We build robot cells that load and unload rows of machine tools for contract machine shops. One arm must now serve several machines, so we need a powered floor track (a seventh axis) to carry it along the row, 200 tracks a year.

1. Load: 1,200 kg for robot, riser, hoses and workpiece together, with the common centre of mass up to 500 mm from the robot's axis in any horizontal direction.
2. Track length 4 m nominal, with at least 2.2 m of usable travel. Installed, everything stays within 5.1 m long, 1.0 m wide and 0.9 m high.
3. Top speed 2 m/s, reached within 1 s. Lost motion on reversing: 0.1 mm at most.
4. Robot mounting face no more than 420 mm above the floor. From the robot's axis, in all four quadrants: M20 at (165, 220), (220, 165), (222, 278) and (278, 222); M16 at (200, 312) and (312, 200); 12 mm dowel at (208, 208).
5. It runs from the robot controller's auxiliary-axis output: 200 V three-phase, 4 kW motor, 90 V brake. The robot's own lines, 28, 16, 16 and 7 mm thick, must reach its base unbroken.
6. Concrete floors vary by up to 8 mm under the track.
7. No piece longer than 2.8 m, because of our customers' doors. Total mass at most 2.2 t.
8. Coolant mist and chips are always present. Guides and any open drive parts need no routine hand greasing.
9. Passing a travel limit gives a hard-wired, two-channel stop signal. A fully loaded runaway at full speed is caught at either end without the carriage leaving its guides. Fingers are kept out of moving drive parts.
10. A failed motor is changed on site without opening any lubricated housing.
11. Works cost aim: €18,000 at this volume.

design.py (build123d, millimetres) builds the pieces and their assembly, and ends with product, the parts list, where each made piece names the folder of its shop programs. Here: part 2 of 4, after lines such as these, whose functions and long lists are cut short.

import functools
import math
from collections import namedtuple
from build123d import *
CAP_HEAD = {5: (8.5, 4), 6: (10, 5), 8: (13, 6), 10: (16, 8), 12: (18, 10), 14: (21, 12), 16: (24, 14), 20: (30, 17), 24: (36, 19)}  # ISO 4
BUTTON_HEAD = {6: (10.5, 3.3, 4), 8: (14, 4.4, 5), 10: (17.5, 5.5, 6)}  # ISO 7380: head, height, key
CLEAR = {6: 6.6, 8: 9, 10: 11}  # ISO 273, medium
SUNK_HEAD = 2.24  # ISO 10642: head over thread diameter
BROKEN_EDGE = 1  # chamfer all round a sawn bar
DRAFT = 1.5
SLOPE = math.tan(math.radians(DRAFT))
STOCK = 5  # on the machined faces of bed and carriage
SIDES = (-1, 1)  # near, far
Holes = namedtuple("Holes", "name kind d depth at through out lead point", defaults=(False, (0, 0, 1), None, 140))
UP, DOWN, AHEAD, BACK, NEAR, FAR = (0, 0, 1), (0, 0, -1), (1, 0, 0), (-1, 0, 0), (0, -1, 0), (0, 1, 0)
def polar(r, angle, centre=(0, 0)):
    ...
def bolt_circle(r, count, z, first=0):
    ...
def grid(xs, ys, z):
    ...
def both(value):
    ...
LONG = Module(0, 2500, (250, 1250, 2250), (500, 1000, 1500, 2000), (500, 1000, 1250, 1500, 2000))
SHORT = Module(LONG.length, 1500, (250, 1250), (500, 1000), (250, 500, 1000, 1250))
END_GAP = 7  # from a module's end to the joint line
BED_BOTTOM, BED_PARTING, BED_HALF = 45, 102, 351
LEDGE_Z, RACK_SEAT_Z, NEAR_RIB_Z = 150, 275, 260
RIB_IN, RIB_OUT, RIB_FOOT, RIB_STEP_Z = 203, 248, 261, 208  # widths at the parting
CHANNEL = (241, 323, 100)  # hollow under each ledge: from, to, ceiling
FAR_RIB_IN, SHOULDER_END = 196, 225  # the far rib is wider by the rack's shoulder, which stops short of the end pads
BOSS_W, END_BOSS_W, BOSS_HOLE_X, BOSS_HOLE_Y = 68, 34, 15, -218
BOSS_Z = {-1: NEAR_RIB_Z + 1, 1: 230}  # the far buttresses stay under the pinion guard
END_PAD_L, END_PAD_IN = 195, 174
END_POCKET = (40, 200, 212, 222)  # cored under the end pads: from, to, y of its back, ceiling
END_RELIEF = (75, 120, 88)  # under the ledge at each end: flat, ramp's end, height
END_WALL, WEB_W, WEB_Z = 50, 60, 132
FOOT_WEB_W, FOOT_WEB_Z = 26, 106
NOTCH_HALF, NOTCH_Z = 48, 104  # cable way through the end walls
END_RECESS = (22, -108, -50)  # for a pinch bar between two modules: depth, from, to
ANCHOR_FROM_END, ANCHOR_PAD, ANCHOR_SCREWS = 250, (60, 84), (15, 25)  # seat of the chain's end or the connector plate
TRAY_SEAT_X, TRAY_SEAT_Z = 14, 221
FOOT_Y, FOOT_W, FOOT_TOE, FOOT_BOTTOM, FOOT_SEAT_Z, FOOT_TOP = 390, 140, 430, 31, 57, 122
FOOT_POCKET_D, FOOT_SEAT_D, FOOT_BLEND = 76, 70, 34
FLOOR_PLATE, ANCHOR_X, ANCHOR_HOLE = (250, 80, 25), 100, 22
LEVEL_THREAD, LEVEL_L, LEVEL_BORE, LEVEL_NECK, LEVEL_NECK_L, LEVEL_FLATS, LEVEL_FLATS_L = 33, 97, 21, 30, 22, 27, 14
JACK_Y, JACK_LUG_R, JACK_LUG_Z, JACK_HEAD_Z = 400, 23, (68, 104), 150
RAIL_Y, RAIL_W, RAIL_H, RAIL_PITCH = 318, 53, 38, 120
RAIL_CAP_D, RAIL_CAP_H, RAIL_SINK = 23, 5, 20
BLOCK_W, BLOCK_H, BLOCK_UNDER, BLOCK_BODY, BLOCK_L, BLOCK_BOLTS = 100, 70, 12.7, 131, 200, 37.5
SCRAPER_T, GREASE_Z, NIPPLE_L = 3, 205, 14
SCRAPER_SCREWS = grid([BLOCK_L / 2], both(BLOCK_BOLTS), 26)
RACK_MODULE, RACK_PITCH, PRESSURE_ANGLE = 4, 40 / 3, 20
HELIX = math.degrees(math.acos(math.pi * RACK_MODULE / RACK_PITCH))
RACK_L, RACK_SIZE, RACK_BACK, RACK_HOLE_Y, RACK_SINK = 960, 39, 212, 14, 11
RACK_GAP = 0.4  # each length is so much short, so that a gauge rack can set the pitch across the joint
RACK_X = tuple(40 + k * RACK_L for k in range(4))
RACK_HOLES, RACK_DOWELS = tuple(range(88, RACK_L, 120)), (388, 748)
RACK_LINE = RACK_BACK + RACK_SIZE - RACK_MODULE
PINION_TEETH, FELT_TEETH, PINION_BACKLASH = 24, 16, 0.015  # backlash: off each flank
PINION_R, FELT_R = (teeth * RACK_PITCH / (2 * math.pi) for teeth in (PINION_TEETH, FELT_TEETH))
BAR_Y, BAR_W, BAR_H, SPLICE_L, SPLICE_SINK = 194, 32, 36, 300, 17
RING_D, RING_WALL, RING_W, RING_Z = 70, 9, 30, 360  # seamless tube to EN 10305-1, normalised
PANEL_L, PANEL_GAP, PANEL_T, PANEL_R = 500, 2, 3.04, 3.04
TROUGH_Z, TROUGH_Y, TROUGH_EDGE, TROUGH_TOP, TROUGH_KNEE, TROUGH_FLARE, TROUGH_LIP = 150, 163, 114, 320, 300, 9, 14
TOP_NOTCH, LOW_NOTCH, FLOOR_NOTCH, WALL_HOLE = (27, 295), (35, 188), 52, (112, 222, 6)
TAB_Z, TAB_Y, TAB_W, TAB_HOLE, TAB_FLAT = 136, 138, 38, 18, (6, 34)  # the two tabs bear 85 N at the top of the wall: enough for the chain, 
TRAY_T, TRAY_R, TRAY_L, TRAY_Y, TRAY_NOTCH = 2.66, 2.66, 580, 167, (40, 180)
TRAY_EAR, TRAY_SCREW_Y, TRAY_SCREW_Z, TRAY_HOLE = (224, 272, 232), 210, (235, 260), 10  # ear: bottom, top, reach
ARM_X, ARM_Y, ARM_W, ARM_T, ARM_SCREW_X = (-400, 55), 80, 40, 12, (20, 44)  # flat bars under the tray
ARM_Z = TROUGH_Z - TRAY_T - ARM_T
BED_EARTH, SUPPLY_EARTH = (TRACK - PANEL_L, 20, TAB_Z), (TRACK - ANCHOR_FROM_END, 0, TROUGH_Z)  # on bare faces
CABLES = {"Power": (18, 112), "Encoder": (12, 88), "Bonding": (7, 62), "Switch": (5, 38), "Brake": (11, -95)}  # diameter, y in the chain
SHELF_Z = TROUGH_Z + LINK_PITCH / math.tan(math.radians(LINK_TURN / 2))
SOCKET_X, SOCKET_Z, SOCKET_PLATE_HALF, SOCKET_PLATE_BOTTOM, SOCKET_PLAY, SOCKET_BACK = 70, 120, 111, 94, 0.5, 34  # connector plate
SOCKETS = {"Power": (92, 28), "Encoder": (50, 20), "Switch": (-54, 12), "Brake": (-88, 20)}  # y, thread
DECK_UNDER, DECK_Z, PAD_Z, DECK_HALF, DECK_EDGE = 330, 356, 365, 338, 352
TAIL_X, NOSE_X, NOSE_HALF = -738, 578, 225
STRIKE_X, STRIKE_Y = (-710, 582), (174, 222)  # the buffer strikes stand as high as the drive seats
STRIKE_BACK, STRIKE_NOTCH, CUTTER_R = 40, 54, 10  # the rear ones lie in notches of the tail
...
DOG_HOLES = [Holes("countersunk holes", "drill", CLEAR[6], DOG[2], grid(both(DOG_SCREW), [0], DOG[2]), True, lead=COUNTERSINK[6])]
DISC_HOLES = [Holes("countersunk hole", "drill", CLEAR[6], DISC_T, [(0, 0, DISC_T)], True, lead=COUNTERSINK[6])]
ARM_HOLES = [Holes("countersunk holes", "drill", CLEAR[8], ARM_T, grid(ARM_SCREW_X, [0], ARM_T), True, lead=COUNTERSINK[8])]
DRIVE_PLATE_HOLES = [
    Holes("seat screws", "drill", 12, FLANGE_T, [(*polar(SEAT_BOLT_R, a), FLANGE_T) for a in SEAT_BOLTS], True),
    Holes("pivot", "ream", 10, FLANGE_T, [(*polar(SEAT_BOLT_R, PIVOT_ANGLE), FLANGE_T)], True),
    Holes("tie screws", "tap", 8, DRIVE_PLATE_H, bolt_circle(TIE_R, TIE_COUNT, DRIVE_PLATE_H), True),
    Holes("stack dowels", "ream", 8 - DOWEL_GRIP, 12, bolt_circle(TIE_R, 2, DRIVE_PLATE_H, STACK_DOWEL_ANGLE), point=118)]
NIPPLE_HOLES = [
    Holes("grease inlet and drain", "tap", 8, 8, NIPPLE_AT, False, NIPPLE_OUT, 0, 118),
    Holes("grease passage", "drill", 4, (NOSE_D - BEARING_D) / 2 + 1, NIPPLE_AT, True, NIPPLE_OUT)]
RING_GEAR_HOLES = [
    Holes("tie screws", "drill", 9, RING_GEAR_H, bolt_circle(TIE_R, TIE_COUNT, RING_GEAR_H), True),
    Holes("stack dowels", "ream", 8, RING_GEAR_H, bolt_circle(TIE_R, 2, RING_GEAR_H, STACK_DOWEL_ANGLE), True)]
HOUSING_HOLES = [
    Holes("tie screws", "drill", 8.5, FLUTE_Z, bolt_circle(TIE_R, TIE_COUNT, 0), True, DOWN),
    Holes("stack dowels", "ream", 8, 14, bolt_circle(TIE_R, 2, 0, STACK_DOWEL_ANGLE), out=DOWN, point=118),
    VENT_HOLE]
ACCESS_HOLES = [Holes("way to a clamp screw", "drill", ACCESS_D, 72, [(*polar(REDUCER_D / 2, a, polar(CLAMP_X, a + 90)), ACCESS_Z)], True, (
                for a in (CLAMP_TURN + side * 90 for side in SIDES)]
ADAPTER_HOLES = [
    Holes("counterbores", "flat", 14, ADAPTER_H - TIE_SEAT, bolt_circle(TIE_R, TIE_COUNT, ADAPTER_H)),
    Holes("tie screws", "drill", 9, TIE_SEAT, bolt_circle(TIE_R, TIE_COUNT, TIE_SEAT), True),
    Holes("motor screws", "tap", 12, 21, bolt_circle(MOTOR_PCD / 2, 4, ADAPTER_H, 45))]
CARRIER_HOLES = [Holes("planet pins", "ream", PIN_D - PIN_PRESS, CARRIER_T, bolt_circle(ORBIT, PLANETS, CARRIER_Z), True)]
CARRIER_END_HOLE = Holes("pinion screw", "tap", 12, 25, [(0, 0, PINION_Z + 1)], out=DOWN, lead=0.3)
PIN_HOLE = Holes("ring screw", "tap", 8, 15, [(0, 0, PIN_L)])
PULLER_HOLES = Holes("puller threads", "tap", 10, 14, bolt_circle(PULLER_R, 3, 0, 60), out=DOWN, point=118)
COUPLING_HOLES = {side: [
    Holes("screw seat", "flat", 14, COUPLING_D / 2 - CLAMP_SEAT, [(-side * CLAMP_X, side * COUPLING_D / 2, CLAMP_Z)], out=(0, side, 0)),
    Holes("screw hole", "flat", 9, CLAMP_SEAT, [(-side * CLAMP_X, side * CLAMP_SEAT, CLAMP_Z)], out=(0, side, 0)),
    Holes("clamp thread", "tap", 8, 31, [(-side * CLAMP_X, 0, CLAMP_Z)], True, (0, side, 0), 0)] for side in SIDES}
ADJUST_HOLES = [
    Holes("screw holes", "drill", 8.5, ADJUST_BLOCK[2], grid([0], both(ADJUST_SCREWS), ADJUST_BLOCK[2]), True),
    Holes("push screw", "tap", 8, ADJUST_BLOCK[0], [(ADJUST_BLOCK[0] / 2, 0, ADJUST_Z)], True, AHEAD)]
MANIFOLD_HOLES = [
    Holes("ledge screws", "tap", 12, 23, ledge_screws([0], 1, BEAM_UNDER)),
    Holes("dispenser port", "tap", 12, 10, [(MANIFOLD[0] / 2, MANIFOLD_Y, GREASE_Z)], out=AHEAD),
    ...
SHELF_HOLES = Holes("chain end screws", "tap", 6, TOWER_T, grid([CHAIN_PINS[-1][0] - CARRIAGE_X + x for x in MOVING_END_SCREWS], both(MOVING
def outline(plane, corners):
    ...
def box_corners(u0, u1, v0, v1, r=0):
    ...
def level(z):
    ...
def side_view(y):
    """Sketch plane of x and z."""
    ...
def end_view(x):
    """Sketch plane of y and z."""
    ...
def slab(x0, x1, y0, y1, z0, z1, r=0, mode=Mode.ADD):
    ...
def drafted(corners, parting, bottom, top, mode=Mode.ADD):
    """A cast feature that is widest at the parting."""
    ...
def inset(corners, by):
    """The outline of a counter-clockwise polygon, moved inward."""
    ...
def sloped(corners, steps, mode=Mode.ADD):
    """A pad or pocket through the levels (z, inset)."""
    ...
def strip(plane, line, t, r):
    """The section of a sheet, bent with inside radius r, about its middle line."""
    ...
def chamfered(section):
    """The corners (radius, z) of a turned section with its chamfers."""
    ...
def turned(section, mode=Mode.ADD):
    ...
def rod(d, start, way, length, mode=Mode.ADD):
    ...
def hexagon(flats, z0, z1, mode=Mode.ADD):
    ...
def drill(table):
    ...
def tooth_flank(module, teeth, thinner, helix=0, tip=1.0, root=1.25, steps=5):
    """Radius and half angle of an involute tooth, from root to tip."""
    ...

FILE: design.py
def gear_sketch(module, teeth, backlash, helix=0):
    low, flank = tooth_flank(module, teeth, backlash, helix)
    step, (first, wide), (high, land) = 360 / teeth, flank[0], flank[-1]
    fillet = math.degrees(0.37 * module / low) * (first > low + 1e-6)  # what the hob leaves under the base circle
    with BuildSketch() as sketch:
        with BuildLine():
            edges = []
            for a in (k * step for k in range(teeth)):
                for side in SIDES:
                    edges.append(Edge.make_spline([Vector(*polar(r, a + side * half)) for r, half in flank]))
                    if fillet:
                        root = [(low + up * module, wide + share * fillet) for up, share in ((0, 1), (0.05, 0.62), (0.17, 0.28))] + [(first, wide)]
                        edges.append(Edge.make_spline([Vector(*polar(r, a + side * half)) for r, half in root]))
                edges.append(Edge.make_three_point_arc(polar(high, a - land), polar(high, a), polar(high, a + land)))
                edges.append(Edge.make_three_point_arc(polar(low, a + wide + fillet), polar(low, a + step / 2), polar(low, a + step - wide - fillet)))
            add(edges)
        make_face()
    return sketch.sketch


def helical_teeth(teeth, radius, width, backlash):
    twist = math.degrees(width * math.tan(math.radians(HELIX)) / radius)
    add(Solid.extrude_linear_with_rotation(gear_sketch(RACK_MODULE, teeth, backlash, HELIX).face(), (0, 0, 0), (0, 0, width), twist))


def ring_teeth():
    """The outline of the ring gear's toothed bore."""
    flank, step = tooth_flank(GEAR_MODULE, RING_TEETH, -GEAR_BACKLASH, tip=1.25, root=1, steps=3)[1], 360 / RING_TEETH
    gap = [(r, -half) for r, half in flank] + flank[::-1]
    return [polar(r, (k + 0.5) * step + a) for k in range(RING_TEETH) for r, a in gap]


def key_seat(shaft, key, z, mode=Mode.SUBTRACT):
    with BuildSketch(end_view(shaft / 2 - key[3])) as seat:
        with Locations((0, z)):
            SlotOverall(key[2], key[0], rotation=90)
    extrude(seat.sketch, key[1], mode=mode)


def keyway(bore, key, length):
    slab(0, bore / 2 + key[4], *both(key[0] / 2), 0, length, mode=Mode.SUBTRACT)


def clip_groove(clip, z):
    """For a circlip that bears on a face at z from below."""
    turned([(clip.edge, z - clip.t - CLIP_PLAY), (clip.groove, z - clip.t - CLIP_PLAY), (clip.groove, z), (clip.edge, z)], Mode.SUBTRACT)


def flutes(corners, at):
    """A round cut at each tie screw."""
    with BuildPart(mode=Mode.PRIVATE) as cutter:
        revolve(outline(Plane.XZ, corners), Axis.Z)
    add([cutter.part.moved(Pos(*p)) for p in bolt_circle(at, TIE_COUNT, 0)], mode=Mode.SUBTRACT)


# ------------------------------------------------------------------ bed
def lean(z, parting=BED_PARTING):
    return abs(z - parting) * SLOPE


def beam_section(side, top):
    ledge, (inner, outer, ceiling) = LEDGE_Z + STOCK, CHANNEL
    wall = FAR_RIB_IN if side > 0 else RIB_IN
    corners = [(wall, BED_PARTING, 0), (wall + lean(BED_BOTTOM), BED_BOTTOM, 4), (inner - 3, BED_BOTTOM, 4), (inner, ceiling, 10), (outer, ceiling, 10),
               (outer + 3, BED_BOTTOM, 4), (BED_HALF - lean(BED_BOTTOM), BED_BOTTOM, 4), (BED_HALF, BED_PARTING, 0), (BED_HALF - lean(ledge), ledge, 0),
               (RIB_FOOT - lean(ledge), ledge, 6), (RIB_FOOT - lean(RIB_STEP_Z), RIB_STEP_Z, 4), (RIB_OUT - lean(RIB_STEP_Z + 5), RIB_STEP_Z + 5, 5),
               (RIB_OUT - lean(top), top, 3), (wall + lean(top), top, 3)]
    return [(side * y, z, r) for y, z, r in corners]


@functools.cache
def foot_lug():
    """A levelling lug of the far side: a toe between two gussets that blend into the wall."""
    half, wall = FOOT_W / 2, BED_HALF - 2
    flare = half + FOOT_BLEND + 2
    with BuildPart() as lug:
        plan = [(-flare, wall - 12), (flare, wall - 12), (flare, wall), (half, wall, FOOT_BLEND), (half, FOOT_TOE, 12), (-half, FOOT_TOE, 12), (-half, wall, FOOT_BLEND), (-flare, wall)]
        extrude(outline(level(FOOT_BOTTOM), plan), FOOT_TOP - FOOT_BOTTOM)
        profile = [(wall - 12, BED_BOTTOM + 6), (wall + 8, FOOT_BOTTOM), (FOOT_TOE + 1, FOOT_BOTTOM), (FOOT_TOE + 1, FOOT_SEAT_Z - 2), (FOOT_TOE - 3, FOOT_SEAT_Z + 3),
                   (FOOT_Y + 20, FOOT_SEAT_Z + 7, 8), (FOOT_Y - 12, FOOT_TOP - 4, 22), (wall - 12, FOOT_TOP)]
        extrude(outline(end_view(0), profile), flare, both=True, mode=Mode.INTERSECT)
        rod(FOOT_POCKET_D, (0, FOOT_Y, FOOT_SEAT_Z + STOCK), UP, FOOT_TOP, Mode.SUBTRACT)
    return lug.part


@functools.cache
def jack_lug():
    with BuildPart() as lug:
        drafted([(-46, BED_HALF - 10), (46, BED_HALF - 10), (17.5, JACK_Y + JACK_LUG_R, JACK_LUG_R), (-17.5, JACK_Y + JACK_LUG_R, JACK_LUG_R)], BED_PARTING, *JACK_LUG_Z)
        drafted(box_corners(-48, 48, BED_HALF - 14, BED_HALF + 14, 6), BED_PARTING, JACK_LUG_Z[0] - 4, FOOT_TOP - 2)
    return lug.part


def on_both_sides(xs):
    return [Location((x, 0, 0), turn) for x in xs for turn in (180, 0)]


def web_pads(module):
    """The seats of the trough's tabs, and of the tray's arms or the earth lug: from, to, y, z."""
    inner = [(x - WEB_W / 2 + 2, x + WEB_W / 2 - 2) for x in range(PANEL_L, module.length, PANEL_L)]
    spans = [(END_GAP + 2, END_GAP + 25), *inner, (module.length - END_GAP - 25, module.length - END_GAP - 2)]
    others = [(END_GAP + 2, ARM_X[1], y, ARM_Z) for y in both(ARM_Y)] if module is LONG else [(*inner[-1], *BED_EARTH[1:])]
    return [(x0, x1, y, TAB_Z) for x0, x1 in spans for y in both(TAB_Y)] + others


@functools.cache
def bed_casting(module):
    rear, front, top = END_GAP, module.length - END_GAP, RACK_SEAT_Z + STOCK
    ends = ((0, 1), (module.length, -1))
    with BuildPart() as bed:
        # two beams; the far rib carries the rack, the near one has pads at its ends only
        extrude(outline(end_view(0), beam_section(1, top)), module.length)
        extrude(outline(end_view(0), beam_section(-1, NEAR_RIB_Z)), module.length)
        for x, way in ends:
            extrude(outline(end_view(x), beam_section(-1, top)), way * END_PAD_L)
            for side in SIDES:
                column = [(-10, END_PAD_IN), (END_PAD_L - 18, END_PAD_IN), (END_PAD_L - 2, RIB_IN + 12), (END_PAD_L - 2, RIB_IN + 25), (-10, RIB_IN + 25)]
                drafted([(x + way * u, side * v) for u, v in column], BED_PARTING, BED_PARTING - 12, top)
        # buttresses on the ribs
        spans = [(x - BOSS_W / 2, x + BOSS_W / 2) for x in module.bosses] + [(-10, END_BOSS_W), (module.length - END_BOSS_W, module.length + 10)]
        for side in SIDES:
            buttresses = [outline(level(LEDGE_Z), box_corners(x0 - 2, x1 + 2, side * (RIB_IN + 14), side * (RIB_FOOT + 0.5), 6)) for x0, x1 in spans]
            extrude([b.face() for b in buttresses], BOSS_Z[side] - LEDGE_Z, taper=DRAFT)
        # cross webs under the trough joints and between the feet
        webs = [(x - WEB_W / 2, x + WEB_W / 2, WEB_Z) for x in range(PANEL_L, module.length, PANEL_L)]
        webs += [(x - FOOT_WEB_W / 2, x + FOOT_WEB_W / 2, FOOT_WEB_Z) for x in module.feet]
        webs += [(-10, rear + END_WALL, WEB_Z), (front - END_WALL, module.length + 10, WEB_Z)]
        for x0, x1, z in webs:
            low = BED_BOTTOM + 5 if x1 - x0 != WEB_W else BED_PARTING - 12
            section = [(x0, BED_PARTING), (x0 + lean(low), low, 4), (x1 - lean(low), low, 4), (x1, BED_PARTING), (x1 - lean(z), z), (x0 + lean(z), z)]
            extrude(outline(side_view(0), section), RIB_IN + 16, both=True)
        for x0, x1 in [(x - FOOT_WEB_W / 2, x + FOOT_WEB_W / 2) for x in module.feet] + [(-10, END_WALL), (module.length - END_WALL, module.length + 10)]:
            for side in SIDES:
                drafted(box_corners(x0, x1, side * (CHANNEL[0] - 10), side * (CHANNEL[1] + 10)), BED_PARTING, BED_BOTTOM + 8, BED_PARTING)
        # drafted ends, relieved under the ledges, with a cable notch
        high = top + 1
        side_profile = [(rear, BED_PARTING), (rear + lean(0), 0), (front - lean(0), 0), (front, BED_PARTING), (front - lean(high), high), (rear + lean(high), high)]
        extrude(outline(side_view(0), side_profile), FOOT_TOE, both=True, mode=Mode.INTERSECT)
        depth, y0, y1 = END_RECESS
        recess = [(front + 4, y0), (front + 4, y1), (front - depth, y1, 4), (front - depth, y1 - 14, 4)]
        sloped(recess, [(z, -lean(z)) for z in (BED_BOTTOM, BED_PARTING, WEB_Z + 1)], Mode.SUBTRACT)
        flat, ramp, z = END_RELIEF
        for x, way in ends:
            for side in SIDES:
                sections = [outline(level(h), box_corners(*sorted((x - way * 20, x + way * reach)), *sorted((side * y, side * FOOT_TOE))))
                            for h, reach, y in ((BED_BOTTOM - 1, ramp, RIB_IN - 16), (z, flat, RIB_IN + 18))]
                loft(sections, ruled=True, mode=Mode.SUBTRACT)
            x0, x1, y, ceiling = END_POCKET
            extrude(outline(side_view(0), box_corners(x + way * x0, x + way * x1, WEB_Z + 0.5, ceiling, 10)), y, both=True, mode=Mode.SUBTRACT)
            notch = [(-NOTCH_HALF, NOTCH_Z, 8), (NOTCH_HALF, NOTCH_Z, 8), (NOTCH_HALF + 8, WEB_Z + 1), (-NOTCH_HALF - 8, WEB_Z + 1)]
            extrude(outline(end_view(x), notch), END_WALL + 20, both=True, mode=Mode.SUBTRACT)
        # pads on the webs, and those of the chain anchor and the switch dog
        pads = [outline(level(WEB_Z - 1), box_corners(x0, x1, y - 20, y + 20, 4)) for x0, x1, y, z in web_pads(module)]
        extrude([p.face() for p in pads], TAB_Z + STOCK - WEB_Z + 1, taper=DRAFT)
        x = module.length - ANCHOR_FROM_END
        drafted(box_corners(x - ANCHOR_PAD[0] / 2, x + ANCHOR_PAD[0] / 2, *both(ANCHOR_PAD[1] / 2), 8), BED_PARTING, BED_PARTING - 8, TROUGH_Z + STOCK)
        for x in within(module, DOG_X):
            drafted(box_corners(x - DOG[0] / 2 - 4, x + DOG[0] / 2 + 4, BED_HALF - 14, SWITCH_Y + DOG[1] / 2 + 3, 6), BED_PARTING, BED_PARTING - 8, LEDGE_Z + STOCK)
        with Locations(*on_both_sides(module.feet)):
            add(foot_lug())
        with Locations(*on_both_sides(module.lugs)):
            add(jack_lug())
    return bed.part

def bed_module(module):
    with BuildPart() as bed:
        add(bed_casting(module))
        for side in SIDES:
            slab(0, module.length, side * (RAIL_Y - RAIL_W / 2), side * FOOT_TOE, LEDGE_Z, LEDGE_Z + 2 * STOCK, mode=Mode.SUBTRACT)  # rail seat and its shoulder
        slab(0, module.length, RACK_BACK, BED_HALF, RACK_SEAT_Z, RACK_SEAT_Z + 2 * STOCK, mode=Mode.SUBTRACT)  # rack seat and its shoulder
        for x in (0, module.length - SHOULDER_END):
            slab(x, x + SHOULDER_END, *both(BED_HALF), RACK_SEAT_Z, RACK_SEAT_Z + 2 * STOCK, mode=Mode.SUBTRACT)
        seats = [outline(level(z), box_corners(x0 - 1, x1 + 1, y - 22, y + 22)).face() for x0, x1, y, z in web_pads(module)]
        extrude(seats, 2 * STOCK, mode=Mode.SUBTRACT)
        slab(0, module.length, *both(ANCHOR_PAD[1]), TROUGH_Z, TROUGH_Z + 2 * STOCK, mode=Mode.SUBTRACT)
        drill([foot_seats(module)])
        if module is LONG:
            slab(0, TRAY_SEAT_X, *both(BED_HALF), TRAY_SEAT_Z, RACK_SEAT_Z, mode=Mode.SUBTRACT)
        drill(bed_holes(module))
    return bed.part


def make_long_bed():
    return bed_module(LONG)


def make_short_bed():
    return bed_module(SHORT)


def make_floor_plate():
    with BuildPart() as plate:
        slab(*both(FLOOR_PLATE[0] / 2), *both(FLOOR_PLATE[1] / 2), 0, FLOOR_PLATE[2])
        chamfer(plate.edges(), BROKEN_EDGE)
        drill(FLOOR_PLATE_HOLES)
    return plate.part


def make_levelling_screw():
    with BuildPart() as screw:
        turned(LEVEL_SECTION)
        for side in SIDES:
            slab(*both(LEVEL_NECK), side * LEVEL_FLATS / 2, side * LEVEL_NECK, LEVEL_L - LEVEL_FLATS_L, LEVEL_L, mode=Mode.SUBTRACT)
    return screw.part


def make_jack_pad():
    with BuildPart() as pad:
        turned(JACK_PAD_SECTION)
    return pad.part


def make_splice_bar():
    with BuildPart() as bar:
        slab(*both(SPLICE_L / 2), *both(BAR_W / 2), 0, BAR_H)
        chamfer(bar.edges(), BROKEN_EDGE)
        drill(SPLICE_HOLES)
    return bar.part


def make_stop_bracket():
    with BuildPart() as bracket:
        extrude(outline(side_view(0), STOP_OUTLINE), BAR_W / 2, both=True)
        drill(STOP_HOLES)
    return bracket.part


def make_buffer_ring():
    """A length of tube that flattens under a runaway carriage, from 32 kN rising to 60 as it work-hardens.
    A pair takes 4.6 kJ in 50 mm; full load and rotor bring 3.7 kJ at 2 m/s. With the rings flat, the blocks are still on the rails."""
    with BuildPart() as ring:
        with BuildSketch(Plane.XZ):
            Circle(RING_D / 2)
            Circle(RING_D / 2 - RING_WALL, mode=Mode.SUBTRACT)
        extrude(amount=RING_W / 2, both=True)
    return ring.part


def make_switch_dog():
    with BuildPart() as dog:
        extrude(outline(side_view(0), DOG_OUTLINE), DOG[1] / 2, both=True)
        drill(DOG_HOLES)
    return dog.part


def make_trough_panel():
    half = PANEL_L / 2
    with BuildPart() as panel:
        extrude(strip(end_view(0), PANEL_LINE, PANEL_T, PANEL_R), half - PANEL_GAP)
        for width, z0, z1 in ((TOP_NOTCH[0], TOP_NOTCH[1], TROUGH_TOP + 5), (LOW_NOTCH[0], 0, LOW_NOTCH[1]), (FLOOR_NOTCH, 0, TROUGH_Z + BEND_RELIEF)):
            slab(half - width, half, 0, 2 * TROUGH_Y, z0, z1, mode=Mode.SUBTRACT)
        extrude(strip(side_view(TAB_Y), TAB_LINE, PANEL_T, PANEL_R), TAB_W / 2, both=True)  # the tab steps down to keep its screw under the chain
        rod(CLEAR[8], (half - TAB_HOLE, TAB_Y, TAB_Z), UP, PANEL_T, Mode.SUBTRACT)
        rod(WALL_HOLE[2], (half - WALL_HOLE[0], 0, WALL_HOLE[1]), FAR, 2 * TROUGH_Y, Mode.SUBTRACT)
        mirror(about=Plane.YZ)
    return panel.part


def make_tray_extension():
    with BuildPart() as tray:
        extrude(strip(level(TRAY_EAR[0]), EAR_LINE, TRAY_T, TRAY_R), TRAY_EAR[1] - TRAY_EAR[0])
        for z in TRAY_SCREW_Z:
            rod(TRAY_HOLE, (TRAY_SEAT_X, TRAY_SCREW_Y, z), BACK, TRAY_T, Mode.SUBTRACT)
        mirror(about=Plane.XZ)
        extrude(strip(end_view(0), TRAY_LINE, TRAY_T, TRAY_R), -TRAY_L)
        slab(-TRAY_L, TRAY_NOTCH[0] - TRAY_L, *both(2 * TRAY_Y), 0, TRAY_NOTCH[1], mode=Mode.SUBTRACT)
    return tray.part


def make_tray_arm():
    with BuildPart() as arm:
        slab(*ARM_X, *both(ARM_W / 2), 0, ARM_T)
        chamfer(arm.edges(), BROKEN_EDGE)
        drill(ARM_HOLES)
    return arm.part


def make_connector_plate():
    with BuildPart() as plate:
        extrude(strip(side_view(0), SOCKET_PLATE_LINE, GUARD_T, GUARD_R), SOCKET_PLATE_HALF, both=True)
        for side in SIDES:
            slab(-SOCKET_X, 2 * SOCKET_X, side * ANCHOR_PAD[1] / 2, side * SOCKET_PLATE_HALF, TROUGH_Z - BEND_RELIEF, 2 * TROUGH_Z, mode=Mode.SUBTRACT)
        for x, y in CONNECTOR_PLATE_HOLES:
            rod(CLEAR[8], (x, y, TROUGH_Z), UP, GUARD_T, Mode.SUBTRACT)
        for y, d in SOCKETS.values():
            rod(d + SOCKET_PLAY, (SOCKET_X - GUARD_T, y, SOCKET_Z), AHEAD, 2 * GUARD_T, Mode.SUBTRACT)
    return plate.part


# ------------------------------------------------------------------ carriage
def pad_outline(x, y):
    a, b = PAD_REACH, PAD_FLAT
    return [(x + u, y + v, 24) for u, v in ((a, -b), (a, b), (b, a), (-b, a), (-a, b), (-a, -b), (-b, -a), (b, -a))]


def seat_cut(along, side=1):
    """A point on the straight edge of a drive seat."""
    return across_seat(SEAT_CUT, along, SEAT_OPENS, side)


@functools.cache
def seat_boss():
    """The far drive seat: a fork that opens to the corner of the carriage."""
    top = SEAT_Z + STOCK
    with BuildPart() as disc:
        turned([(0, DECK_UNDER), (2 * SEAT_BASE_R, DECK_UNDER), (2 * SEAT_BASE_R - 2, DECK_Z + 1), (2 * SEAT_R, SEAT_Z - 1), (2 * SEAT_R - 2, top), (0, top)])
    with BuildPart() as boss:
        add(disc.part.moved(Pos(DRIVE_X, DRIVE_Y)))
        corner = (TAIL_X - seat_cut(0)[0]) / math.cos(math.radians(SEAT_OPENS + 90))
        drafted([(TAIL_X, 0), (0, 0), (0, seat_cut(-260)[1]), seat_cut(-260), seat_cut(corner)], DECK_UNDER, DECK_UNDER, top, Mode.INTERSECT)
    return boss.part


@functools.cache
def carriage_casting():
    under, top = BEAM_UNDER - STOCK, SEAT_Z + STOCK
    with BuildPart() as carriage:
        # deck, bevelled along its sides
        half = [(NOSE_X, NOSE_HALF, 6), (BEAM_HALF_L, NOSE_HALF, 6), (BEAM_HALF_L, DECK_EDGE, 0), (DRIVE_X + 60, DECK_EDGE, 0), (DRIVE_X + 60, NOSE_HALF, 0), (TAIL_X, NOSE_HALF, 0)]
        drafted(half + [(x, -y, r) for x, y, r in half[::-1]], DECK_UNDER, DECK_UNDER, DECK_Z)
        for side in SIDES:
            bevel = [(side * DECK_HALF, DECK_Z), (side * DECK_EDGE, DECK_UNDER + 2), (side * DECK_EDGE, DECK_Z)]
            extrude(outline(end_view(0), bevel), -TAIL_X, both=True, mode=Mode.SUBTRACT)
        # side beams with their bolting ledges, pocketed between the blocks
        for side in SIDES:
            y0, y1 = sorted((side * BEAM_IN, side * DECK_EDGE))
            drafted(box_corners(*both(BEAM_HALF_L), y0, y1), DECK_UNDER, under, DECK_UNDER)
            reach = BEAM_HALF_L - lean(LEDGE_TOP[side], DECK_UNDER)
            y0, y1 = sorted((side * POCKET_OUT, side * BEAM_OUT))
            drafted(box_corners(*both(reach), y0, y1), LEDGE_TOP[side], under, LEDGE_TOP[side])
            knee = [outline(level(z), box_corners(x, 10 - BEAM_HALF_L, side * (KNEE_Y[0] + by), side * (KNEE_Y[1] - by))) for z, x, by in (
                (BEAM_UNDER + 15, -BEAM_HALF_L - 12, 2), (DECK_UNDER, KNEE_X, 0), (DECK_Z - 6, KNEE_X, 1))]
            loft(knee, ruled=True)
        # four pads for the robot's base, their outer corners carried down to the ledges
        for side in SIDES:
            for x in both(PAD_X):
                steps = [(DECK_UNDER, -PAD_SKIRT - 1), (DECK_Z + 1, -PAD_SKIRT), (PAD_Z - 1, -1), (PAD_Z + STOCK, 0)]
                sloped(pad_outline(x, side * PAD_Y), steps)
                tip, spread = PAD_Y + PAD_REACH + PAD_SKIRT, 46
                corner = [(x - PAD_FLAT - spread, side * (tip - spread - 2)), (x + PAD_FLAT + spread, side * (tip - spread - 2)),
                          (x + PAD_FLAT, side * (tip - 2), 24), (x - PAD_FLAT, side * (tip - 2), 24)]
                drafted(corner, DECK_UNDER, LEDGE_TOP[side] - 1, DECK_UNDER)
            pocket = box_corners(*both(POCKET_HALF_L), *sorted((side * NOSE_HALF, side * POCKET_OUT)), 12)
            cells = [box_corners(x - CELL[0] / 2, x + CELL[0] / 2, *sorted(side * y for y in CELL[1:]), 12) for x in both(BLOCK_X)]
            for corners in (pocket, *cells, *[box_corners(*FELT_RELIEF, 8)] * (side > 0)):
                sloped(corners, [(under - 1, -3), (DECK_UNDER, 0)], Mode.SUBTRACT)
        # ribs, baffle and collar under the deck
        for x in both(PAD_X):
            drafted(box_corners(x - UNDER_RIB_W / 2, x + UNDER_RIB_W / 2, *both(120), 6), DECK_UNDER, UNDER_RIB_Z, DECK_UNDER)
        for y in both(60):
            for x0, x1 in ((TAIL_X + 40, -PAD_X), (PAD_X, NOSE_X - 110)):
                drafted(box_corners(x0, x1, y - UNDER_RIB_W / 2, y + UNDER_RIB_W / 2, 6), DECK_UNDER, UNDER_RIB_Z + 25, DECK_UNDER)
        drafted(box_corners(*RACK_BAFFLE[:4], 5), DECK_UNDER, RACK_BAFFLE[4], DECK_UNDER)
        collar = CENTRE_HOLE + 2 * COLLAR_WALL
        turned([(0, under + 2), (collar - 5, under + 2), (collar, DECK_UNDER), (0, DECK_UNDER)])
        turned([(0, under), (CENTRE_HOLE + 5, under), (CENTRE_HOLE, DECK_UNDER), (CENTRE_HOLE + 1.5, DECK_Z - 6), (CENTRE_HOLE + 16, DECK_Z + 1), (0, DECK_Z + 1)], Mode.SUBTRACT)
        # drive seats, the ear for the adjusting block, the tower's pad, the buffer strikes and the guards' rests
        add([seat_boss(), seat_boss().mirror(Plane.XZ)])
        ear = [(*across_seat(ADJUST_R + u, v, ADJUST_ANGLE), 5) for u, v in ((-40, -28), (13, -28), (13, 28), (-40, 28))]
        drafted(ear, DECK_UNDER, DECK_UNDER, top)
        for x0, x1, z in ((STRIKE_X[0] - STOCK, STRIKE_X[0] + STRIKE_BACK, top), (BEAM_HALF_L, STRIKE_X[1] + STOCK, SEAT_Z)):
            for side in SIDES:
                drafted(box_corners(x0, x1, *(side * y for y in STRIKE_Y), 3), DECK_UNDER, DECK_UNDER, z)
        with Locations(*[(DRIVE_X, y, DECK_UNDER) for y in both(DRIVE_Y)]):
            Cone(SEAT_BORE / 2 - STOCK - 2, SEAT_BORE / 2 - STOCK, top - DECK_UNDER, align=(Align.CENTER, Align.CENTER, Align.MIN), mode=Mode.SUBTRACT)
        sloped(box_corners(TAIL_X + 2, TOWER_X + 8, *both(TOWER_PAD_HALF), 10), [(DECK_Z - 1, 0), (TOWER_SEAT_Z + STOCK, 4)])
        for side, y in GUARD_Y.items():
            drafted(box_corners(*GUARD_REST_X, side * (NOSE_HALF - 10), side * (y - GUARD_T / 2 - GUARD_REST_GAP), 5), DECK_UNDER, DECK_UNDER, GUARD_SIDE_Z[1] - 4)
        # cable groove and its fence on the nose
        groove = [(-NOSE_GROOVE_HALF, NOSE_GROOVE_Z, 3), (NOSE_GROOVE_HALF, NOSE_GROOVE_Z, 3), (NOSE_GROOVE_HALF + 4, DECK_Z + 1), (-NOSE_GROOVE_HALF - 4, DECK_Z + 1)]
        extrude(outline(end_view(DISC_X[1] + 70), groove), NOSE_X - DISC_X[1], mode=Mode.SUBTRACT)
        sloped(box_corners(DISC_X[1] + 98, NOSE_X - 36, -NOSE_GROOVE_HALF - 24, -NOSE_GROOVE_HALF - 7, 6), [(DECK_Z - 1, 0), (DECK_Z + 5, 4)])
    return carriage.part


def make_carriage():
    with BuildPart() as carriage:
        add(carriage_casting())
        for side in SIDES:
            slab(*both(BEAM_HALF_L), side * NOSE_HALF, side * (BEAM_OUT + 1), BEAM_UNDER - 2 * STOCK, BEAM_UNDER, mode=Mode.SUBTRACT)
            rod(SEAT_BORE, (DRIVE_X, side * DRIVE_Y, DECK_UNDER), UP, SEAT_Z, Mode.SUBTRACT)
        slab(*both(PAD_X + PAD_REACH + PAD_SKIRT), *both(BEAM_OUT), PAD_Z, PAD_Z + 2 * STOCK, mode=Mode.SUBTRACT)
        slab(2 * TAIL_X, 0, *both(2 * BEAM_OUT), SEAT_Z, SEAT_Z + 2 * STOCK, mode=Mode.SUBTRACT)
        slab(TAIL_X, TOWER_X + 10, *both(TOWER_PAD_HALF), TOWER_SEAT_Z, SEAT_Z, mode=Mode.SUBTRACT)
        slab(STRIKE_X[1], STRIKE_X[1] + 2 * STOCK, *both(NOSE_HALF), DECK_UNDER, SEAT_Z, mode=Mode.SUBTRACT)
        for y in both(BAR_Y):
            slab(2 * TAIL_X, STRIKE_X[0], y - STRIKE_NOTCH / 2, y + STRIKE_NOTCH / 2, DECK_UNDER, SEAT_Z, CUTTER_R, Mode.SUBTRACT)
            for x0, x1 in STOP_LANES:
                slab(x0, x1, y - STOP_LANE_W / 2, y + STOP_LANE_W / 2, DECK_UNDER, STOP_LANE_Z, CUTTER_R, Mode.SUBTRACT)
        for x in DISC_X:
            rod(DISC_D, (x, 0, DISC_SEAT_Z), UP, DISC_T, Mode.SUBTRACT)
        drill(DECK_HOLES + CARRIAGE_HOLES)
    return carriage.part


def make_block_plate():
    with BuildPart() as plate:
        slab(*both(PLATE_L / 2), PLATE_IN - RAIL_Y, PLATE_OUT - RAIL_Y, 0, PLATE_T)
        slab(*both(PLATE_L / 2), BLOCK_W / 2, PLATE_OUT - RAIL_Y, -PLATE_SHOULDER, 0)
        drill(PLATE_HOLES)
    return plate.part


def make_locating_disc():
    with BuildPart() as disc:
        turned(DISC_SECTION)
        drill(DISC_HOLES)
    return disc.part


def make_chain_tower():
    with BuildPart() as tower:
        extrude(strip(side_view(0), TOWER_LINE, TOWER_T, TOWER_R), TOWER_HALF, both=True)
        slab(*SHELF_X, *both(SHELF_HALF), SHELF_Z - TOWER_T, SHELF_Z, r=SHELF_R)
        slab(*CABLE_WINDOW, SHELF_Z - TOWER_T, SHELF_Z, r=2 * SHELF_R, mode=Mode.SUBTRACT)
        for y, z in TIE_HOLES:
            rod(TIE_HOLE, (TOWER_X - TOWER_T, y, z), AHEAD, 2 * TOWER_T, Mode.SUBTRACT)
        for x in SHELF_TIE_X:
            rod(TIE_HOLE, (x, SHELF_TIE_Y, SHELF_Z), DOWN, TOWER_T, Mode.SUBTRACT)
        for at in TOWER_SCREWS:
            rod(CLEAR[10], at, UP, TOWER_T, Mode.SUBTRACT)
        drill([SHELF_HOLES])
    return tower.part


def end_guard(side):
    with BuildPart() as guard:
        extrude(strip(side_view(side * GUARD_OUT), GUARD_TOP_LINE, GUARD_T, GUARD_R), GUARD_OUT - GUARD_Y[side] - GUARD_CORNER, dir=(0, -side, 0))
        extrude(strip(level(GUARD_SIDE_Z[0]), GUARD_SIDE_LINE[side], GUARD_T, GUARD_R), GUARD_SIDE_Z[1] - GUARD_SIDE_Z[0])
        for y in GUARD_SCREW_Y:
            rod(CLEAR[6], (GUARD_SCREW_X, side * y, DECK_Z), UP, GUARD_T, Mode.SUBTRACT)
        for y, z in GUARD_HOLES:
            rod(GUARD_HOLE, (GUARD_X - GUARD_T, side * y, z), AHEAD, 2 * GUARD_T, Mode.SUBTRACT)
    return guard.part


def make_near_end_guard():
    return end_guard(-1)


def make_far_end_guard():
    return end_guard(1)


def make_seat_cover():
    with BuildPart() as cover:
        rod(FLANGE_D, (0, 0, 0), UP, GUARD_T)
        slab(COVER_EDGE, FLANGE_D, *both(FLANGE_D), 0, GUARD_T, mode=Mode.SUBTRACT)
        extrude(strip(side_view(0), [(0, GUARD_T / 2), *COVER_LINE[1:]], GUARD_T, GUARD_R), COVER_APRON_HALF, both=True)
        for angle in COVER_BOLTS:
            rod(CLEAR[10], (*polar(SEAT_BOLT_R, angle - SEAT_OPENS), 0), UP, GUARD_T, Mode.SUBTRACT)
    return cover.part


def make_pinion_guard():
    (rear, front), (inner, outer) = PAN_X, PAN_Y
    with BuildPart() as guard:
        for line, view, way, (start, end), tab in ((PAN_SIDE_LINE, end_view, AHEAD, (rear + PAN_CORNER, front), PAN_SIDE_TAB),
                                                   (PAN_REAR_LINE, side_view, FAR, (inner, outer - PAN_CORNER), PAN_REAR_TAB)):
            sill = (line[1][0], PAN_SILL)
            extrude(strip(view(start), [*line[:2], sill], PAN_T, PAN_T), end - start, dir=way)
            extrude(strip(view(tab[0]), [sill, *line[2:]], PAN_T, PAN_T), tab[1] - tab[0], dir=way)
        for x0, x1, z in ((rear + PAN_CORNER, PAN_STEP_X, PAN_HIGH), (PAN_STEP_X, PAN_SIDE_TAB[0] - BEND_RELIEF, PAN_MIDDLE), (PAN_SIDE_TAB[1] + BEND_RELIEF, front, PAN_LOW)):
            slab(x0, x1, outer - PAN_T / 2, outer + PAN_T / 2, PAN_SILL, z)
        slab(rear - PAN_T / 2, rear + PAN_T / 2, PAN_REAR_TAB[1] + BEND_RELIEF, outer - PAN_CORNER, PAN_SILL, PAN_HIGH)
        for at in PINION_GUARD_SCREWS:
            rod(CLEAR[6], at, DOWN, PAN_T, Mode.SUBTRACT)
    return guard.part


def make_adjusting_block():
    with BuildPart() as block:
        slab(*both(ADJUST_BLOCK[0] / 2), *both(ADJUST_BLOCK[1] / 2), 0, ADJUST_BLOCK[2])
        chamfer(block.edges(), BROKEN_EDGE)
        drill(ADJUST_HOLES)
    return block.part


def make_manifold():
    with BuildPart() as manifold:
        slab(*both(MANIFOLD[0] / 2), MANIFOLD_Y - MANIFOLD[1] / 2, MANIFOLD_Y + MANIFOLD[1] / 2, BEAM_UNDER - MANIFOLD[2], BEAM_UNDER)
        chamfer(manifold.edges(), BROKEN_EDGE)
        drill(MANIFOLD_HOLES)
    return manifold.part


# ------------------------------------------------------------------ reducer
def make_drive_plate():
    with BuildPart() as plate:
        turned(DRIVE_PLATE_SECTION)
        drill(DRIVE_PLATE_HOLES + NIPPLE_HOLES)
    return plate.part


def make_ring_gear():
    with BuildPart() as ring:
        turned(RING_GEAR_SECTION)
        drill(RING_GEAR_HOLES)
        extrude(Face(Wire.make_polygon(ring_teeth())), RING_GEAR_H, dir=UP, mode=Mode.SUBTRACT)
    return ring.part

def make_reducer_housing():
    with BuildPart() as housing:
        turned(HOUSING_SECTION)
        flutes(FLUTE_OUTLINE, FLUTE_AT)
        clip_groove(BORE_CLIP, INPUT_Z)
        drill(HOUSING_HOLES)
    return housing.part


def make_motor_adapter():
    with BuildPart() as adapter:
        turned(ADAPTER_SECTION)
        flutes(box_corners(0, WINDOW_R, WINDOW_Z, WINDOW_Z + WINDOW_H), WINDOW_AT)
        drill(ADAPTER_HOLES + ACCESS_HOLES)
    return adapter.part


def make_planet_carrier():
    with BuildPart() as carrier:
        turned(CARRIER_SECTION)
        key_seat(PINION_BORE, PINION_KEY, PINION_KEY_Z)
        drill(CARRIER_HOLES + [CARRIER_END_HOLE])
    return carrier.part


def make_planet_pin():
    with BuildPart() as pin:
        turned(PIN_SECTION)
        drill([PIN_HOLE])
    return pin.part


def make_planet_gear():
    with BuildPart() as gear:
        extrude(gear_sketch(GEAR_MODULE, PLANET_TEETH, GEAR_BACKLASH), PLANET_W)
        turned([(d + 0.02 * (d == PLANET_TIP), *rest) for d, *rest in PLANET_SECTION], Mode.INTERSECT)
    return gear.part


def make_carrier_ring():
    with BuildPart() as ring:
        with BuildSketch():
            Circle(CARRIER_D / 2)
            Circle(CARRIER_RING_BORE / 2, mode=Mode.SUBTRACT)
            with PolarLocations(ORBIT, PLANETS):
                Circle(CLEAR[8] / 2, mode=Mode.SUBTRACT)
        extrude(amount=CARRIER_RING_T)
    return ring.part


def make_sun_gear():
    with BuildPart() as sun:
        extrude(gear_sketch(GEAR_MODULE, SUN_TEETH, GEAR_BACKLASH), GEAR_W)
        rod(2 * SHAFT_D, (0, 0, GEAR_W), UP, SUN_L)
        turned([(d + 0.02 * (d == SUN_TIP), *rest) for d, *rest in SUN_SECTION], Mode.INTERSECT)
    return sun.part


def make_input_coupling():
    with BuildPart() as coupling:
        turned(COUPLING_SECTION)
        clip_groove(SHAFT_CLIP, JOURNAL_L - INPUT_W)
        for table in COUPLING_HOLES.values():
            drill(table)
        slab(*both(COUPLING_D), *both(COUPLING_SLIT / 2), COUPLING_L - SLIT_DEPTH, COUPLING_L, mode=Mode.SUBTRACT)
    return coupling.part


def make_bearing_spacer():
    with BuildPart() as spacer:
        turned(SPACER_SECTION)
    return spacer.part


def make_pinion():
    with BuildPart() as pinion:
        helical_teeth(PINION_TEETH, PINION_R, PINION_W, PINION_BACKLASH)
        rod(2 * PINION_BORE, (0, 0, PINION_W), UP, PINION_L)
        turned([(d + 0.02 * (d == PINION_TIP), *rest) for d, *rest in PINION_SECTION], Mode.INTERSECT)
        keyway(PINION_BORE, PINION_KEY, PINION_L)
        drill([PULLER_HOLES])
    return pinion.part


def make_pinion_cap():
    with BuildPart() as cap:
        turned(CAP_SECTION)
    return cap.part


# ------------------------------------------------------------------ bought: fasteners and bearings
def shank(d, length):
    return [(0, -length), (d, -length, 0.6), (d, 0)]


@functools.cache
def make_cap_screw(d, length):
    head, key = CAP_HEAD[d]
    with BuildPart() as screw:
        turned(shank(d, length) + [(head, 0), (head, d, d / 10), (0, d)])
        hexagon(key, 0.45 * d, d, Mode.SUBTRACT)
    return screw.part


@functools.cache
def make_button_screw(d, length):
    head, high, key = BUTTON_HEAD[d]
    with BuildPart() as screw:
        dome = [(head / 2, 0), (head / 2, 0.2 * high), (0.38 * head, 0.78 * high, 0.4 * head), (0.2 * head, high), (0, high)]
        revolve(outline(Plane.XZ, chamfered(shank(d, length)) + dome), Axis.Z)
        hexagon(key, 0.4 * high, high, Mode.SUBTRACT)
    return screw.part


@functools.cache
def make_sunk_screw(d, length):
    with BuildPart() as screw:
        turned(shank(d, length)[:2] + [(d, (1 - SUNK_HEAD) * d / 2), (SUNK_HEAD * d, 0), (0, 0)])
        hexagon(BUTTON_HEAD[d][2], -0.4 * d, 0, Mode.SUBTRACT)
    return screw.part


def make_set_screw(d, length):
    with BuildPart() as screw:
        turned(shank(d, length) + [(0, 0)])
        hexagon(d / 2, -d / 2, 0, Mode.SUBTRACT)
    return screw.part


def make_nut(d, flats, high, flange=0):
    with BuildPart() as nut:
        hexagon(flats, 0, high)
        turned([(d, 0), (1.16 * flats, 0), (1.16 * flats, high - 0.05 * flats), (0.98 * flats, high), (d, high)], Mode.INTERSECT)
        if flange:
            turned([(d, 0), (flange, 0), (flange, 0.15 * high), (0.96 * flats, 0.3 * high), (d, 0.3 * high)])
    return nut.part


def make_floor_anchor():
    """Stud and flange nut (DIN 6923) of a bonded anchor M20."""
    with BuildPart() as anchor:
        add(make_nut(20, 30, 20, 42.8))
        turned([(0, -FLOOR_PLATE[2]), (20, -FLOOR_PLATE[2]), (20, 23, 1), (0, 23)])  # the length in the concrete is left off
    return anchor.part


@functools.cache
def make_dowel(d, length):
    with BuildPart() as dowel:
        turned([(0, 0), (d, 0, d / 10), (d, length, d / 10), (0, length)])
    return dowel.part


def make_ring(bore, d, high):
    with BuildPart() as ring:
        turned([(bore, 0), (d, 0), (d, high), (bore, high)])
    return ring.part


def make_blanking_plug(hole, length):
    with BuildPart() as plug:
        turned([(0, 0), (hole + 0.5, 0, 1.5), (hole + 0.5, length, 0.5), (0, length)])
    return plug.part


def make_key(shaft, key):
    with BuildPart() as feather:
        key_seat(shaft, key, 0, Mode.ADD)
    return feather.part


def make_bearing_cone():
    with BuildPart() as cone:
        turned([(BEARING_BORE, 0, 1), (66, 0), (66, 2), (76.5, 4.5), (70.5, BEARING_W - 1), (61, BEARING_W - 1), (61, BEARING_W), (BEARING_BORE, BEARING_W, 1)])
    return cone.part


def make_bearing_cup():
    with BuildPart() as cup:
        turned([(76.6, 4.5), (BEARING_D, 4.5, 0.5), (BEARING_D, BEARING_W, 1), (70.2, BEARING_W)])
    return cup.part


def make_circlip(clip):
    with BuildPart() as ring:
        turned([(clip.edge, -clip.t), (clip.groove, -clip.t), (clip.groove, 0), (clip.edge, 0)])
        slab(0, clip.groove, *both(2 * clip.t), -clip.t, 0, mode=Mode.SUBTRACT)
    return ring.part


def make_input_bearing_ring(outer):
    """The balls count with the inner ring, as a band that runs in the outer ring's groove."""
    middle, play = (INPUT_BORE + INPUT_D) / 2, FIT / 2 * outer
    seat, land, race, low = INPUT_D if outer else INPUT_BORE, middle + (5 if outer else -5), middle + 9 + play, INPUT_W / 4 - play
    with BuildPart() as ring:
        turned([(seat, 0, 1), (land, 0), (land, low), (race, low), (race, INPUT_W - low), (land, INPUT_W - low), (land, INPUT_W), (seat, INPUT_W, 1)])
    return ring.part


def make_shaft_seal(bore, d, wide):
    with BuildPart() as seal:
        turned([(bore + 3, 0), (d, 0), (d, wide, 0.5), (d - 4, wide), (d - 4, 2), (bore + 6, 2), (bore + 6, wide - 1), (bore, wide - 1), (bore, wide - 3)])
    return seal.part


# ------------------------------------------------------------------ bought: guides, rack and lubrication
def rail_section(play=0):
    half = [(RAIL_W / 2 - 1, 0), (RAIL_W / 2, 1), (RAIL_W / 2, 11), (RAIL_W / 2 - 6, 16), (RAIL_W / 2 - 6, 21), (RAIL_W / 2, 27), (RAIL_W / 2, RAIL_H - 4), (RAIL_W / 2 - 4, RAIL_H)]
    return inset(half + [(-y, z) for y, z in half[::-1]], -play)


def make_rail(rail):
    xs = [x - rail.start for x in rail.holes]
    with BuildPart() as length:
        extrude(outline(end_view(0), rail_section()), rail.end - rail.start)
        drill([Holes("counterbores", "flat", RAIL_CAP_D, RAIL_SINK, grid(xs, [0], RAIL_H)), Holes("screw holes", "drill", 16, RAIL_H, grid(xs, [0], RAIL_H), True)])
    return length.part


def make_runner_block():
    with BuildPart() as block:
        slab(*both(BLOCK_BODY / 2), *both(BLOCK_W / 2), BLOCK_UNDER, BLOCK_H)
        slab(*both(BLOCK_L / 2), *both(BLOCK_W / 2 - 1), BLOCK_UNDER, BLOCK_H - 2)  # ball returns and seals
        extrude(outline(end_view(0), rail_section(0.04)), BLOCK_L, both=True, mode=Mode.SUBTRACT)
        rod(9, (BLOCK_L / 2, 0, GREASE_Z - LEDGE_Z), AHEAD, NIPPLE_L)
        drill([Holes("threads", "flat", 12, 17, grid(both(BLOCK_BOLTS), both(BLOCK_BOLTS), BLOCK_H)),
               *(Holes("scraper threads", "flat", 6, 12, [(end * x, y, z) for x, y, z in SCRAPER_SCREWS], out=(end, 0, 0)) for end in SIDES)])
    return block.part


def make_block_scraper():
    with BuildPart() as scraper:
        slab(BLOCK_L / 2, BLOCK_L / 2 + SCRAPER_T, *both(BLOCK_W / 2 - 2), BLOCK_UNDER, BLOCK_H - 3)
        extrude(outline(end_view(0), rail_section(0.4)), BLOCK_L, mode=Mode.SUBTRACT)
        rod(9.5, (0, 0, GREASE_Z - LEDGE_Z), AHEAD, BLOCK_L, Mode.SUBTRACT)
        for at in SCRAPER_SCREWS:
            rod(6.4, at, AHEAD, SCRAPER_T, Mode.SUBTRACT)
    return scraper.part


def make_rack():
    flank, skew, line = math.tan(math.radians(PRESSURE_ANGLE)) / math.cos(math.radians(HELIX)), math.tan(math.radians(HELIX)), RACK_LINE - RACK_BACK
    gap = [(-1, RACK_MODULE + 0.5), (-1, -1.25 * RACK_MODULE), (1, -1.25 * RACK_MODULE), (1, RACK_MODULE + 0.5)]
    with BuildPart() as rack:
        slab(RACK_GAP / 2, RACK_L - RACK_GAP / 2, 0, RACK_SIZE, 0, RACK_SIZE)
        cutter = Solid.extrude(outline(level(0), [(side * (RACK_PITCH / 4 + h * flank), line + h) for side, h in gap]).face(), (skew * RACK_SIZE, 0, RACK_SIZE))
        add([cutter.moved(Pos(k * RACK_PITCH, 0)) for k in range(-1, round(RACK_L / RACK_PITCH) + 1)], mode=Mode.SUBTRACT)
        screws = grid(RACK_HOLES, [RACK_HOLE_Y], RACK_SIZE)
        drill([Holes("counterbores", "flat", 18, RACK_SINK, screws), Holes("screw holes", "drill", 11, RACK_SIZE, screws, True),
               Holes("dowel holes", "ream", 8, RACK_SIZE, grid(RACK_DOWELS, [RACK_HOLE_Y], RACK_SIZE), True)])
    return rack.part


def rack_phase(x, z, radius):
    """The turn that sets a tooth of a wheel at x, with its lower face at z, into a gap of the rack."""
    gap = RACK_X[0] + (z - RACK_SEAT_Z) * math.tan(math.radians(HELIX)) - x
    return math.degrees(math.remainder(gap, RACK_PITCH) / radius)


def make_felt_pinion():
    with BuildPart() as felt:
        helical_teeth(FELT_TEETH, FELT_R, FELT_W, 0.1)
        rod(12.1, (0, 0, 0), UP, FELT_W, Mode.SUBTRACT)
    return felt.part


FELT_PORT_ANGLE, FELT_PORT_R, FELT_PORT_Z = -35, 18, 322


def make_felt_axle():
    top = DECK_UNDER - FELT_Z
    with BuildPart() as axle:
        turned([(0, -4), (26, -4), (26, -0.2), (12, -0.2), (12, FELT_W + 0.2), (26, FELT_W + 0.2), (26, FELT_W + 3), (10, FELT_W + 3), (10, top + 14, 0.6), (0, top + 14)])
        hexagon(22, FELT_W + 3, top)
        rod(9, (0, 0, FELT_PORT_Z - FELT_Z), (*polar(1, FELT_PORT_ANGLE), 0), FELT_PORT_R)
    return axle.part


def make_dispenser():
    with BuildPart() as dispenser:
        turned(shank(12, 7) + [(22, 0), (22, 10), (50, 22), (50, 90), (52, 90), (52, 135, 3), (0, 135)])
    return dispenser.part


def make_fitting(d, flats):
    with BuildPart() as fitting:
        turned(shank(d, 7) + [(d, NIPPLE_L, 1), (0, NIPPLE_L)])
        hexagon(flats, 0, 6)
    return fitting.part


def make_overtravel_switch():
    with BuildPart() as switch:
        slab(-SWITCH[0], 0, *both(SWITCH[1] / 2), 0, SWITCH[2], r=2)
        rod(12, (-SWITCH[0], 0, SWITCH_PLUG_Z - SWITCH_Z), BACK, 10)  # keyed socket M12
        d, low, high = PLUNGER_HEAD
        rod(PLUNGER_D + 0.1, (-SWITCH[0] / 2, 0, 0), UP, low, Mode.SUBTRACT)
        rod(d + 0.1, (-SWITCH[0] / 2, 0, low), UP, high - low + PLUNGER_TRAVEL, Mode.SUBTRACT)
        drill([Holes("screw holes", "drill", 5.5, SWITCH[0], [(0, 0, z - SWITCH_Z) for z in SWITCH_SCREW_Z], True, AHEAD)])
    return switch.part


def make_switch_plunger():
    d, low, high = PLUNGER_HEAD
    with BuildPart() as plunger:
        turned([(0, -ROLLER_DROP), (PLUNGER_D, -ROLLER_DROP), (PLUNGER_D, low), (d, low), (d, high), (0, high)])
        rod(ROLLER_D, (0, -ROLLER_W / 2, -ROLLER_DROP), FAR, ROLLER_W)
    return plunger.part


def make_switch_plug():
    with BuildPart() as plug:
        turned([(12, 2), (14.5, 2, 0.5), (14.5, 14), (13, 14), (13, 30), (8, SWITCH_PLUG_L), (0, SWITCH_PLUG_L), (0, 10), (12, 10)])
    return plug.part


def make_line_clip():
    with BuildPart() as clip:
        slab(*both(CLIP[0] / 2), *both(CLIP[1] / 2), -CLIP[2], 0, r=1)
        rod(6.4, (0, 0, 0), DOWN, CLIP[2], Mode.SUBTRACT)
        for y in both(CLIP_LANE):
            rod(CABLES["Switch"][0], (-CLIP[0], y, -CLIP[2] / 2), AHEAD, 2 * CLIP[0], Mode.SUBTRACT)
    return clip.part


def make_deck_grommet():
    bore, d, long = CABLES["Switch"][0], CABLE_HOLE_D + 0.6, DECK_Z - DECK_UNDER
    with BuildPart() as grommet:
        turned([(bore, -long, 1), (d, -long, 2), (d, 0), (d + 6, 0), (d + 6, 2, 1), (bore, 2, 1)])
    return grommet.part


LUG_T, LUG_L, LUG_BARREL = 1.5, 34, 9


def make_earth_lug():
    with BuildPart() as lug:
        slab(-16, 8, -8, 8, 0, LUG_T, r=6)
        rod(LUG_BARREL, (-11, 0, LUG_BARREL / 2 + 0.5), BACK, LUG_L - 11)
        rod(8.4, (0, 0, 0), UP, LUG_T, Mode.SUBTRACT)
    return lug.part


# ------------------------------------------------------------------ bought: servo motor, from its flange face upward
MOTOR_BELL, MOTOR_BORE, STATOR_Z, BRAKE_Z, ROTOR_D = 60, 156, (40, 170), (186, 216), 96
MOTOR_BEARING_Z = (12, 171)


def octagon(flats, r):
    return [(*polar(flats / 2 / math.cos(math.pi / 8), 22.5 + 45 * k), r) for k in range(8)]


def make_motor_case():
    half = MOTOR_W / 2
    with BuildPart() as case:
        slab(*both(half), *both(half), 0, MOTOR_FLANGE_T, r=20)
        extrude(outline(level(0), octagon(MOTOR_W, 6)), MOTOR_BELL)
        extrude(outline(level(0), octagon(MOTOR_W - 4, 8)), MOTOR_L)
        for angle in (-22.5, 67.5, 157.5, 247.5):
            rod(18, (*polar(half + 2, angle), MOTOR_FLANGE_T), UP, MOTOR_BELL - 2)  # bosses of the tie bolts
        rod(26, (*polar(half + 10, 67.5), MOTOR_L - 22), UP, 12)  # lifting lug
        rod(10, (*polar(half + 13, 67.5), MOTOR_L - 22), UP, 12, Mode.SUBTRACT)
        turned([(0, -4), (MOTOR_SPIGOT - FIT, -4, 0.5), (MOTOR_SPIGOT - FIT, 0), (0, 0)])
        front, rear = MOTOR_BEARING_Z
        turned([(0, -4), (52, -4), (52, front), (62, front), (62, front + 14), (MOTOR_BORE, front + 14), (MOTOR_BORE, rear), (62, rear), (62, BRAKE_Z[0]),
                (MOTOR_BORE - 16, BRAKE_Z[0]), (MOTOR_BORE - 16, MOTOR_L - 6), (20, MOTOR_L - 6), (20, MOTOR_L), (0, MOTOR_L)], Mode.SUBTRACT)
        for way, d in ((BACK, 28), (NEAR, 20)):
            rod(d, (way[0] * (half - 4), way[1] * (half - 4), PLUG_Z), way, 20)  # keyed sockets of power and brake
        drill([Holes("flange holes", "drill", 13.5, MOTOR_FLANGE_T, bolt_circle(MOTOR_PCD / 2, 4, MOTOR_FLANGE_T, 45), True)])
    return case.part


def make_motor_stator():
    low, high = STATOR_Z
    with BuildPart() as stator:
        turned([(ROTOR_D + 8, low, 4), (MOTOR_BORE - 12, low, 4), (MOTOR_BORE - 12, low + 18), (MOTOR_BORE, low + 18), (MOTOR_BORE, high - 18), (MOTOR_BORE - 12, high - 18),
                (MOTOR_BORE - 12, high - 2, 4), (ROTOR_D + 8, high - 2, 4), (ROTOR_D + 8, high - 18), (ROTOR_D + 2, high - 18), (ROTOR_D + 2, low + 18), (ROTOR_D + 8, low + 18)])
    return stator.part


def make_motor_rotor():
    low, high = STATOR_Z[0] + 18, STATOR_Z[1] - 18
    with BuildPart() as rotor:
        turned([(0, -SHAFT_L), (SHAFT_D, -SHAFT_L, 1), (SHAFT_D, MOTOR_BEARING_Z[0] + 14.1), (42, MOTOR_BEARING_Z[0] + 14.1), (42, low), (ROTOR_D, low), (ROTOR_D, high), (42, high),
                (42, MOTOR_BEARING_Z[1] - 0.1), (SHAFT_D, MOTOR_BEARING_Z[1] - 0.1), (SHAFT_D, BRAKE_Z[1]), (12, BRAKE_Z[1]), (12, MOTOR_L + 20), (0, MOTOR_L + 20)])
    return rotor.part


def make_encoder_cap():
    with BuildPart() as cap:
        sloped(octagon(MOTOR_W, 10), [(0, 0), (11, 1), (14, 4)])
        revolve(outline(Plane.XZ, [(0, 0), (54, 0), (51, 28, 5), (40, 30, 2), (37, 40, 4), (0, 40)]), Axis.Z)
        sloped(box_corners(-43, 30, -MOTOR_W / 2, -30, 6), [(2, 0), (34, 0), (37, 3)])
        rod(ENCODER_SOCKET_D, (*ENCODER_SOCKET[:2], ENCODER_SOCKET[2] - MOTOR_L), NEAR, 12)
        rod(18, (10, ENCODER_SOCKET[1], 22), NEAR, 5)  # blanked battery socket
        for at in bolt_circle(70, 4, 0, 22.5):
            rod(10, at, UP, 18)
        rod(68, (0, 0, 0), UP, 34, Mode.SUBTRACT)
    return cap.part


def make_elbow_plug(socket, reach, drop):
    """Pushed on along -x; its cable leaves downward."""
    d = socket + 6
    with BuildPart() as plug:
        rod(d + 5, (2, 0, 0), AHEAD, 18)
        rod(d, (2, 0, 0), AHEAD, reach - 2)
        turned_body = [(0, -drop), (d - 6, -drop), (d - 4, 12 - drop), (d + 6, 12 - drop, 1), (d + 6, 24 - drop, 1), (d + 1, 24 - drop), (d + 1, d / 2 + 2, 5), (0, d / 2 + 2)]
        revolve(outline(Plane.XZ, [(reach + r, z) for r, z in chamfered(turned_body)]), Axis((reach, 0, 0), UP))
        rod(socket, (0, 0, 0), AHEAD, 16, Mode.SUBTRACT)
    return plug.part


def make_socket(d):
    with BuildPart() as socket:
        turned([(0, -SOCKET_BACK), (d - 4, -SOCKET_BACK), (d, -18), (d, -3), (d + 6, -3), (d + 6, 0), (d, 0), (d, 22, 0.5), (d - 4, 22), (d - 4, 8), (0, 8)])
        slab(d / 2 - 3.5, d / 2 - 1, -1, 1, 8, 20)  # key
    return socket.part
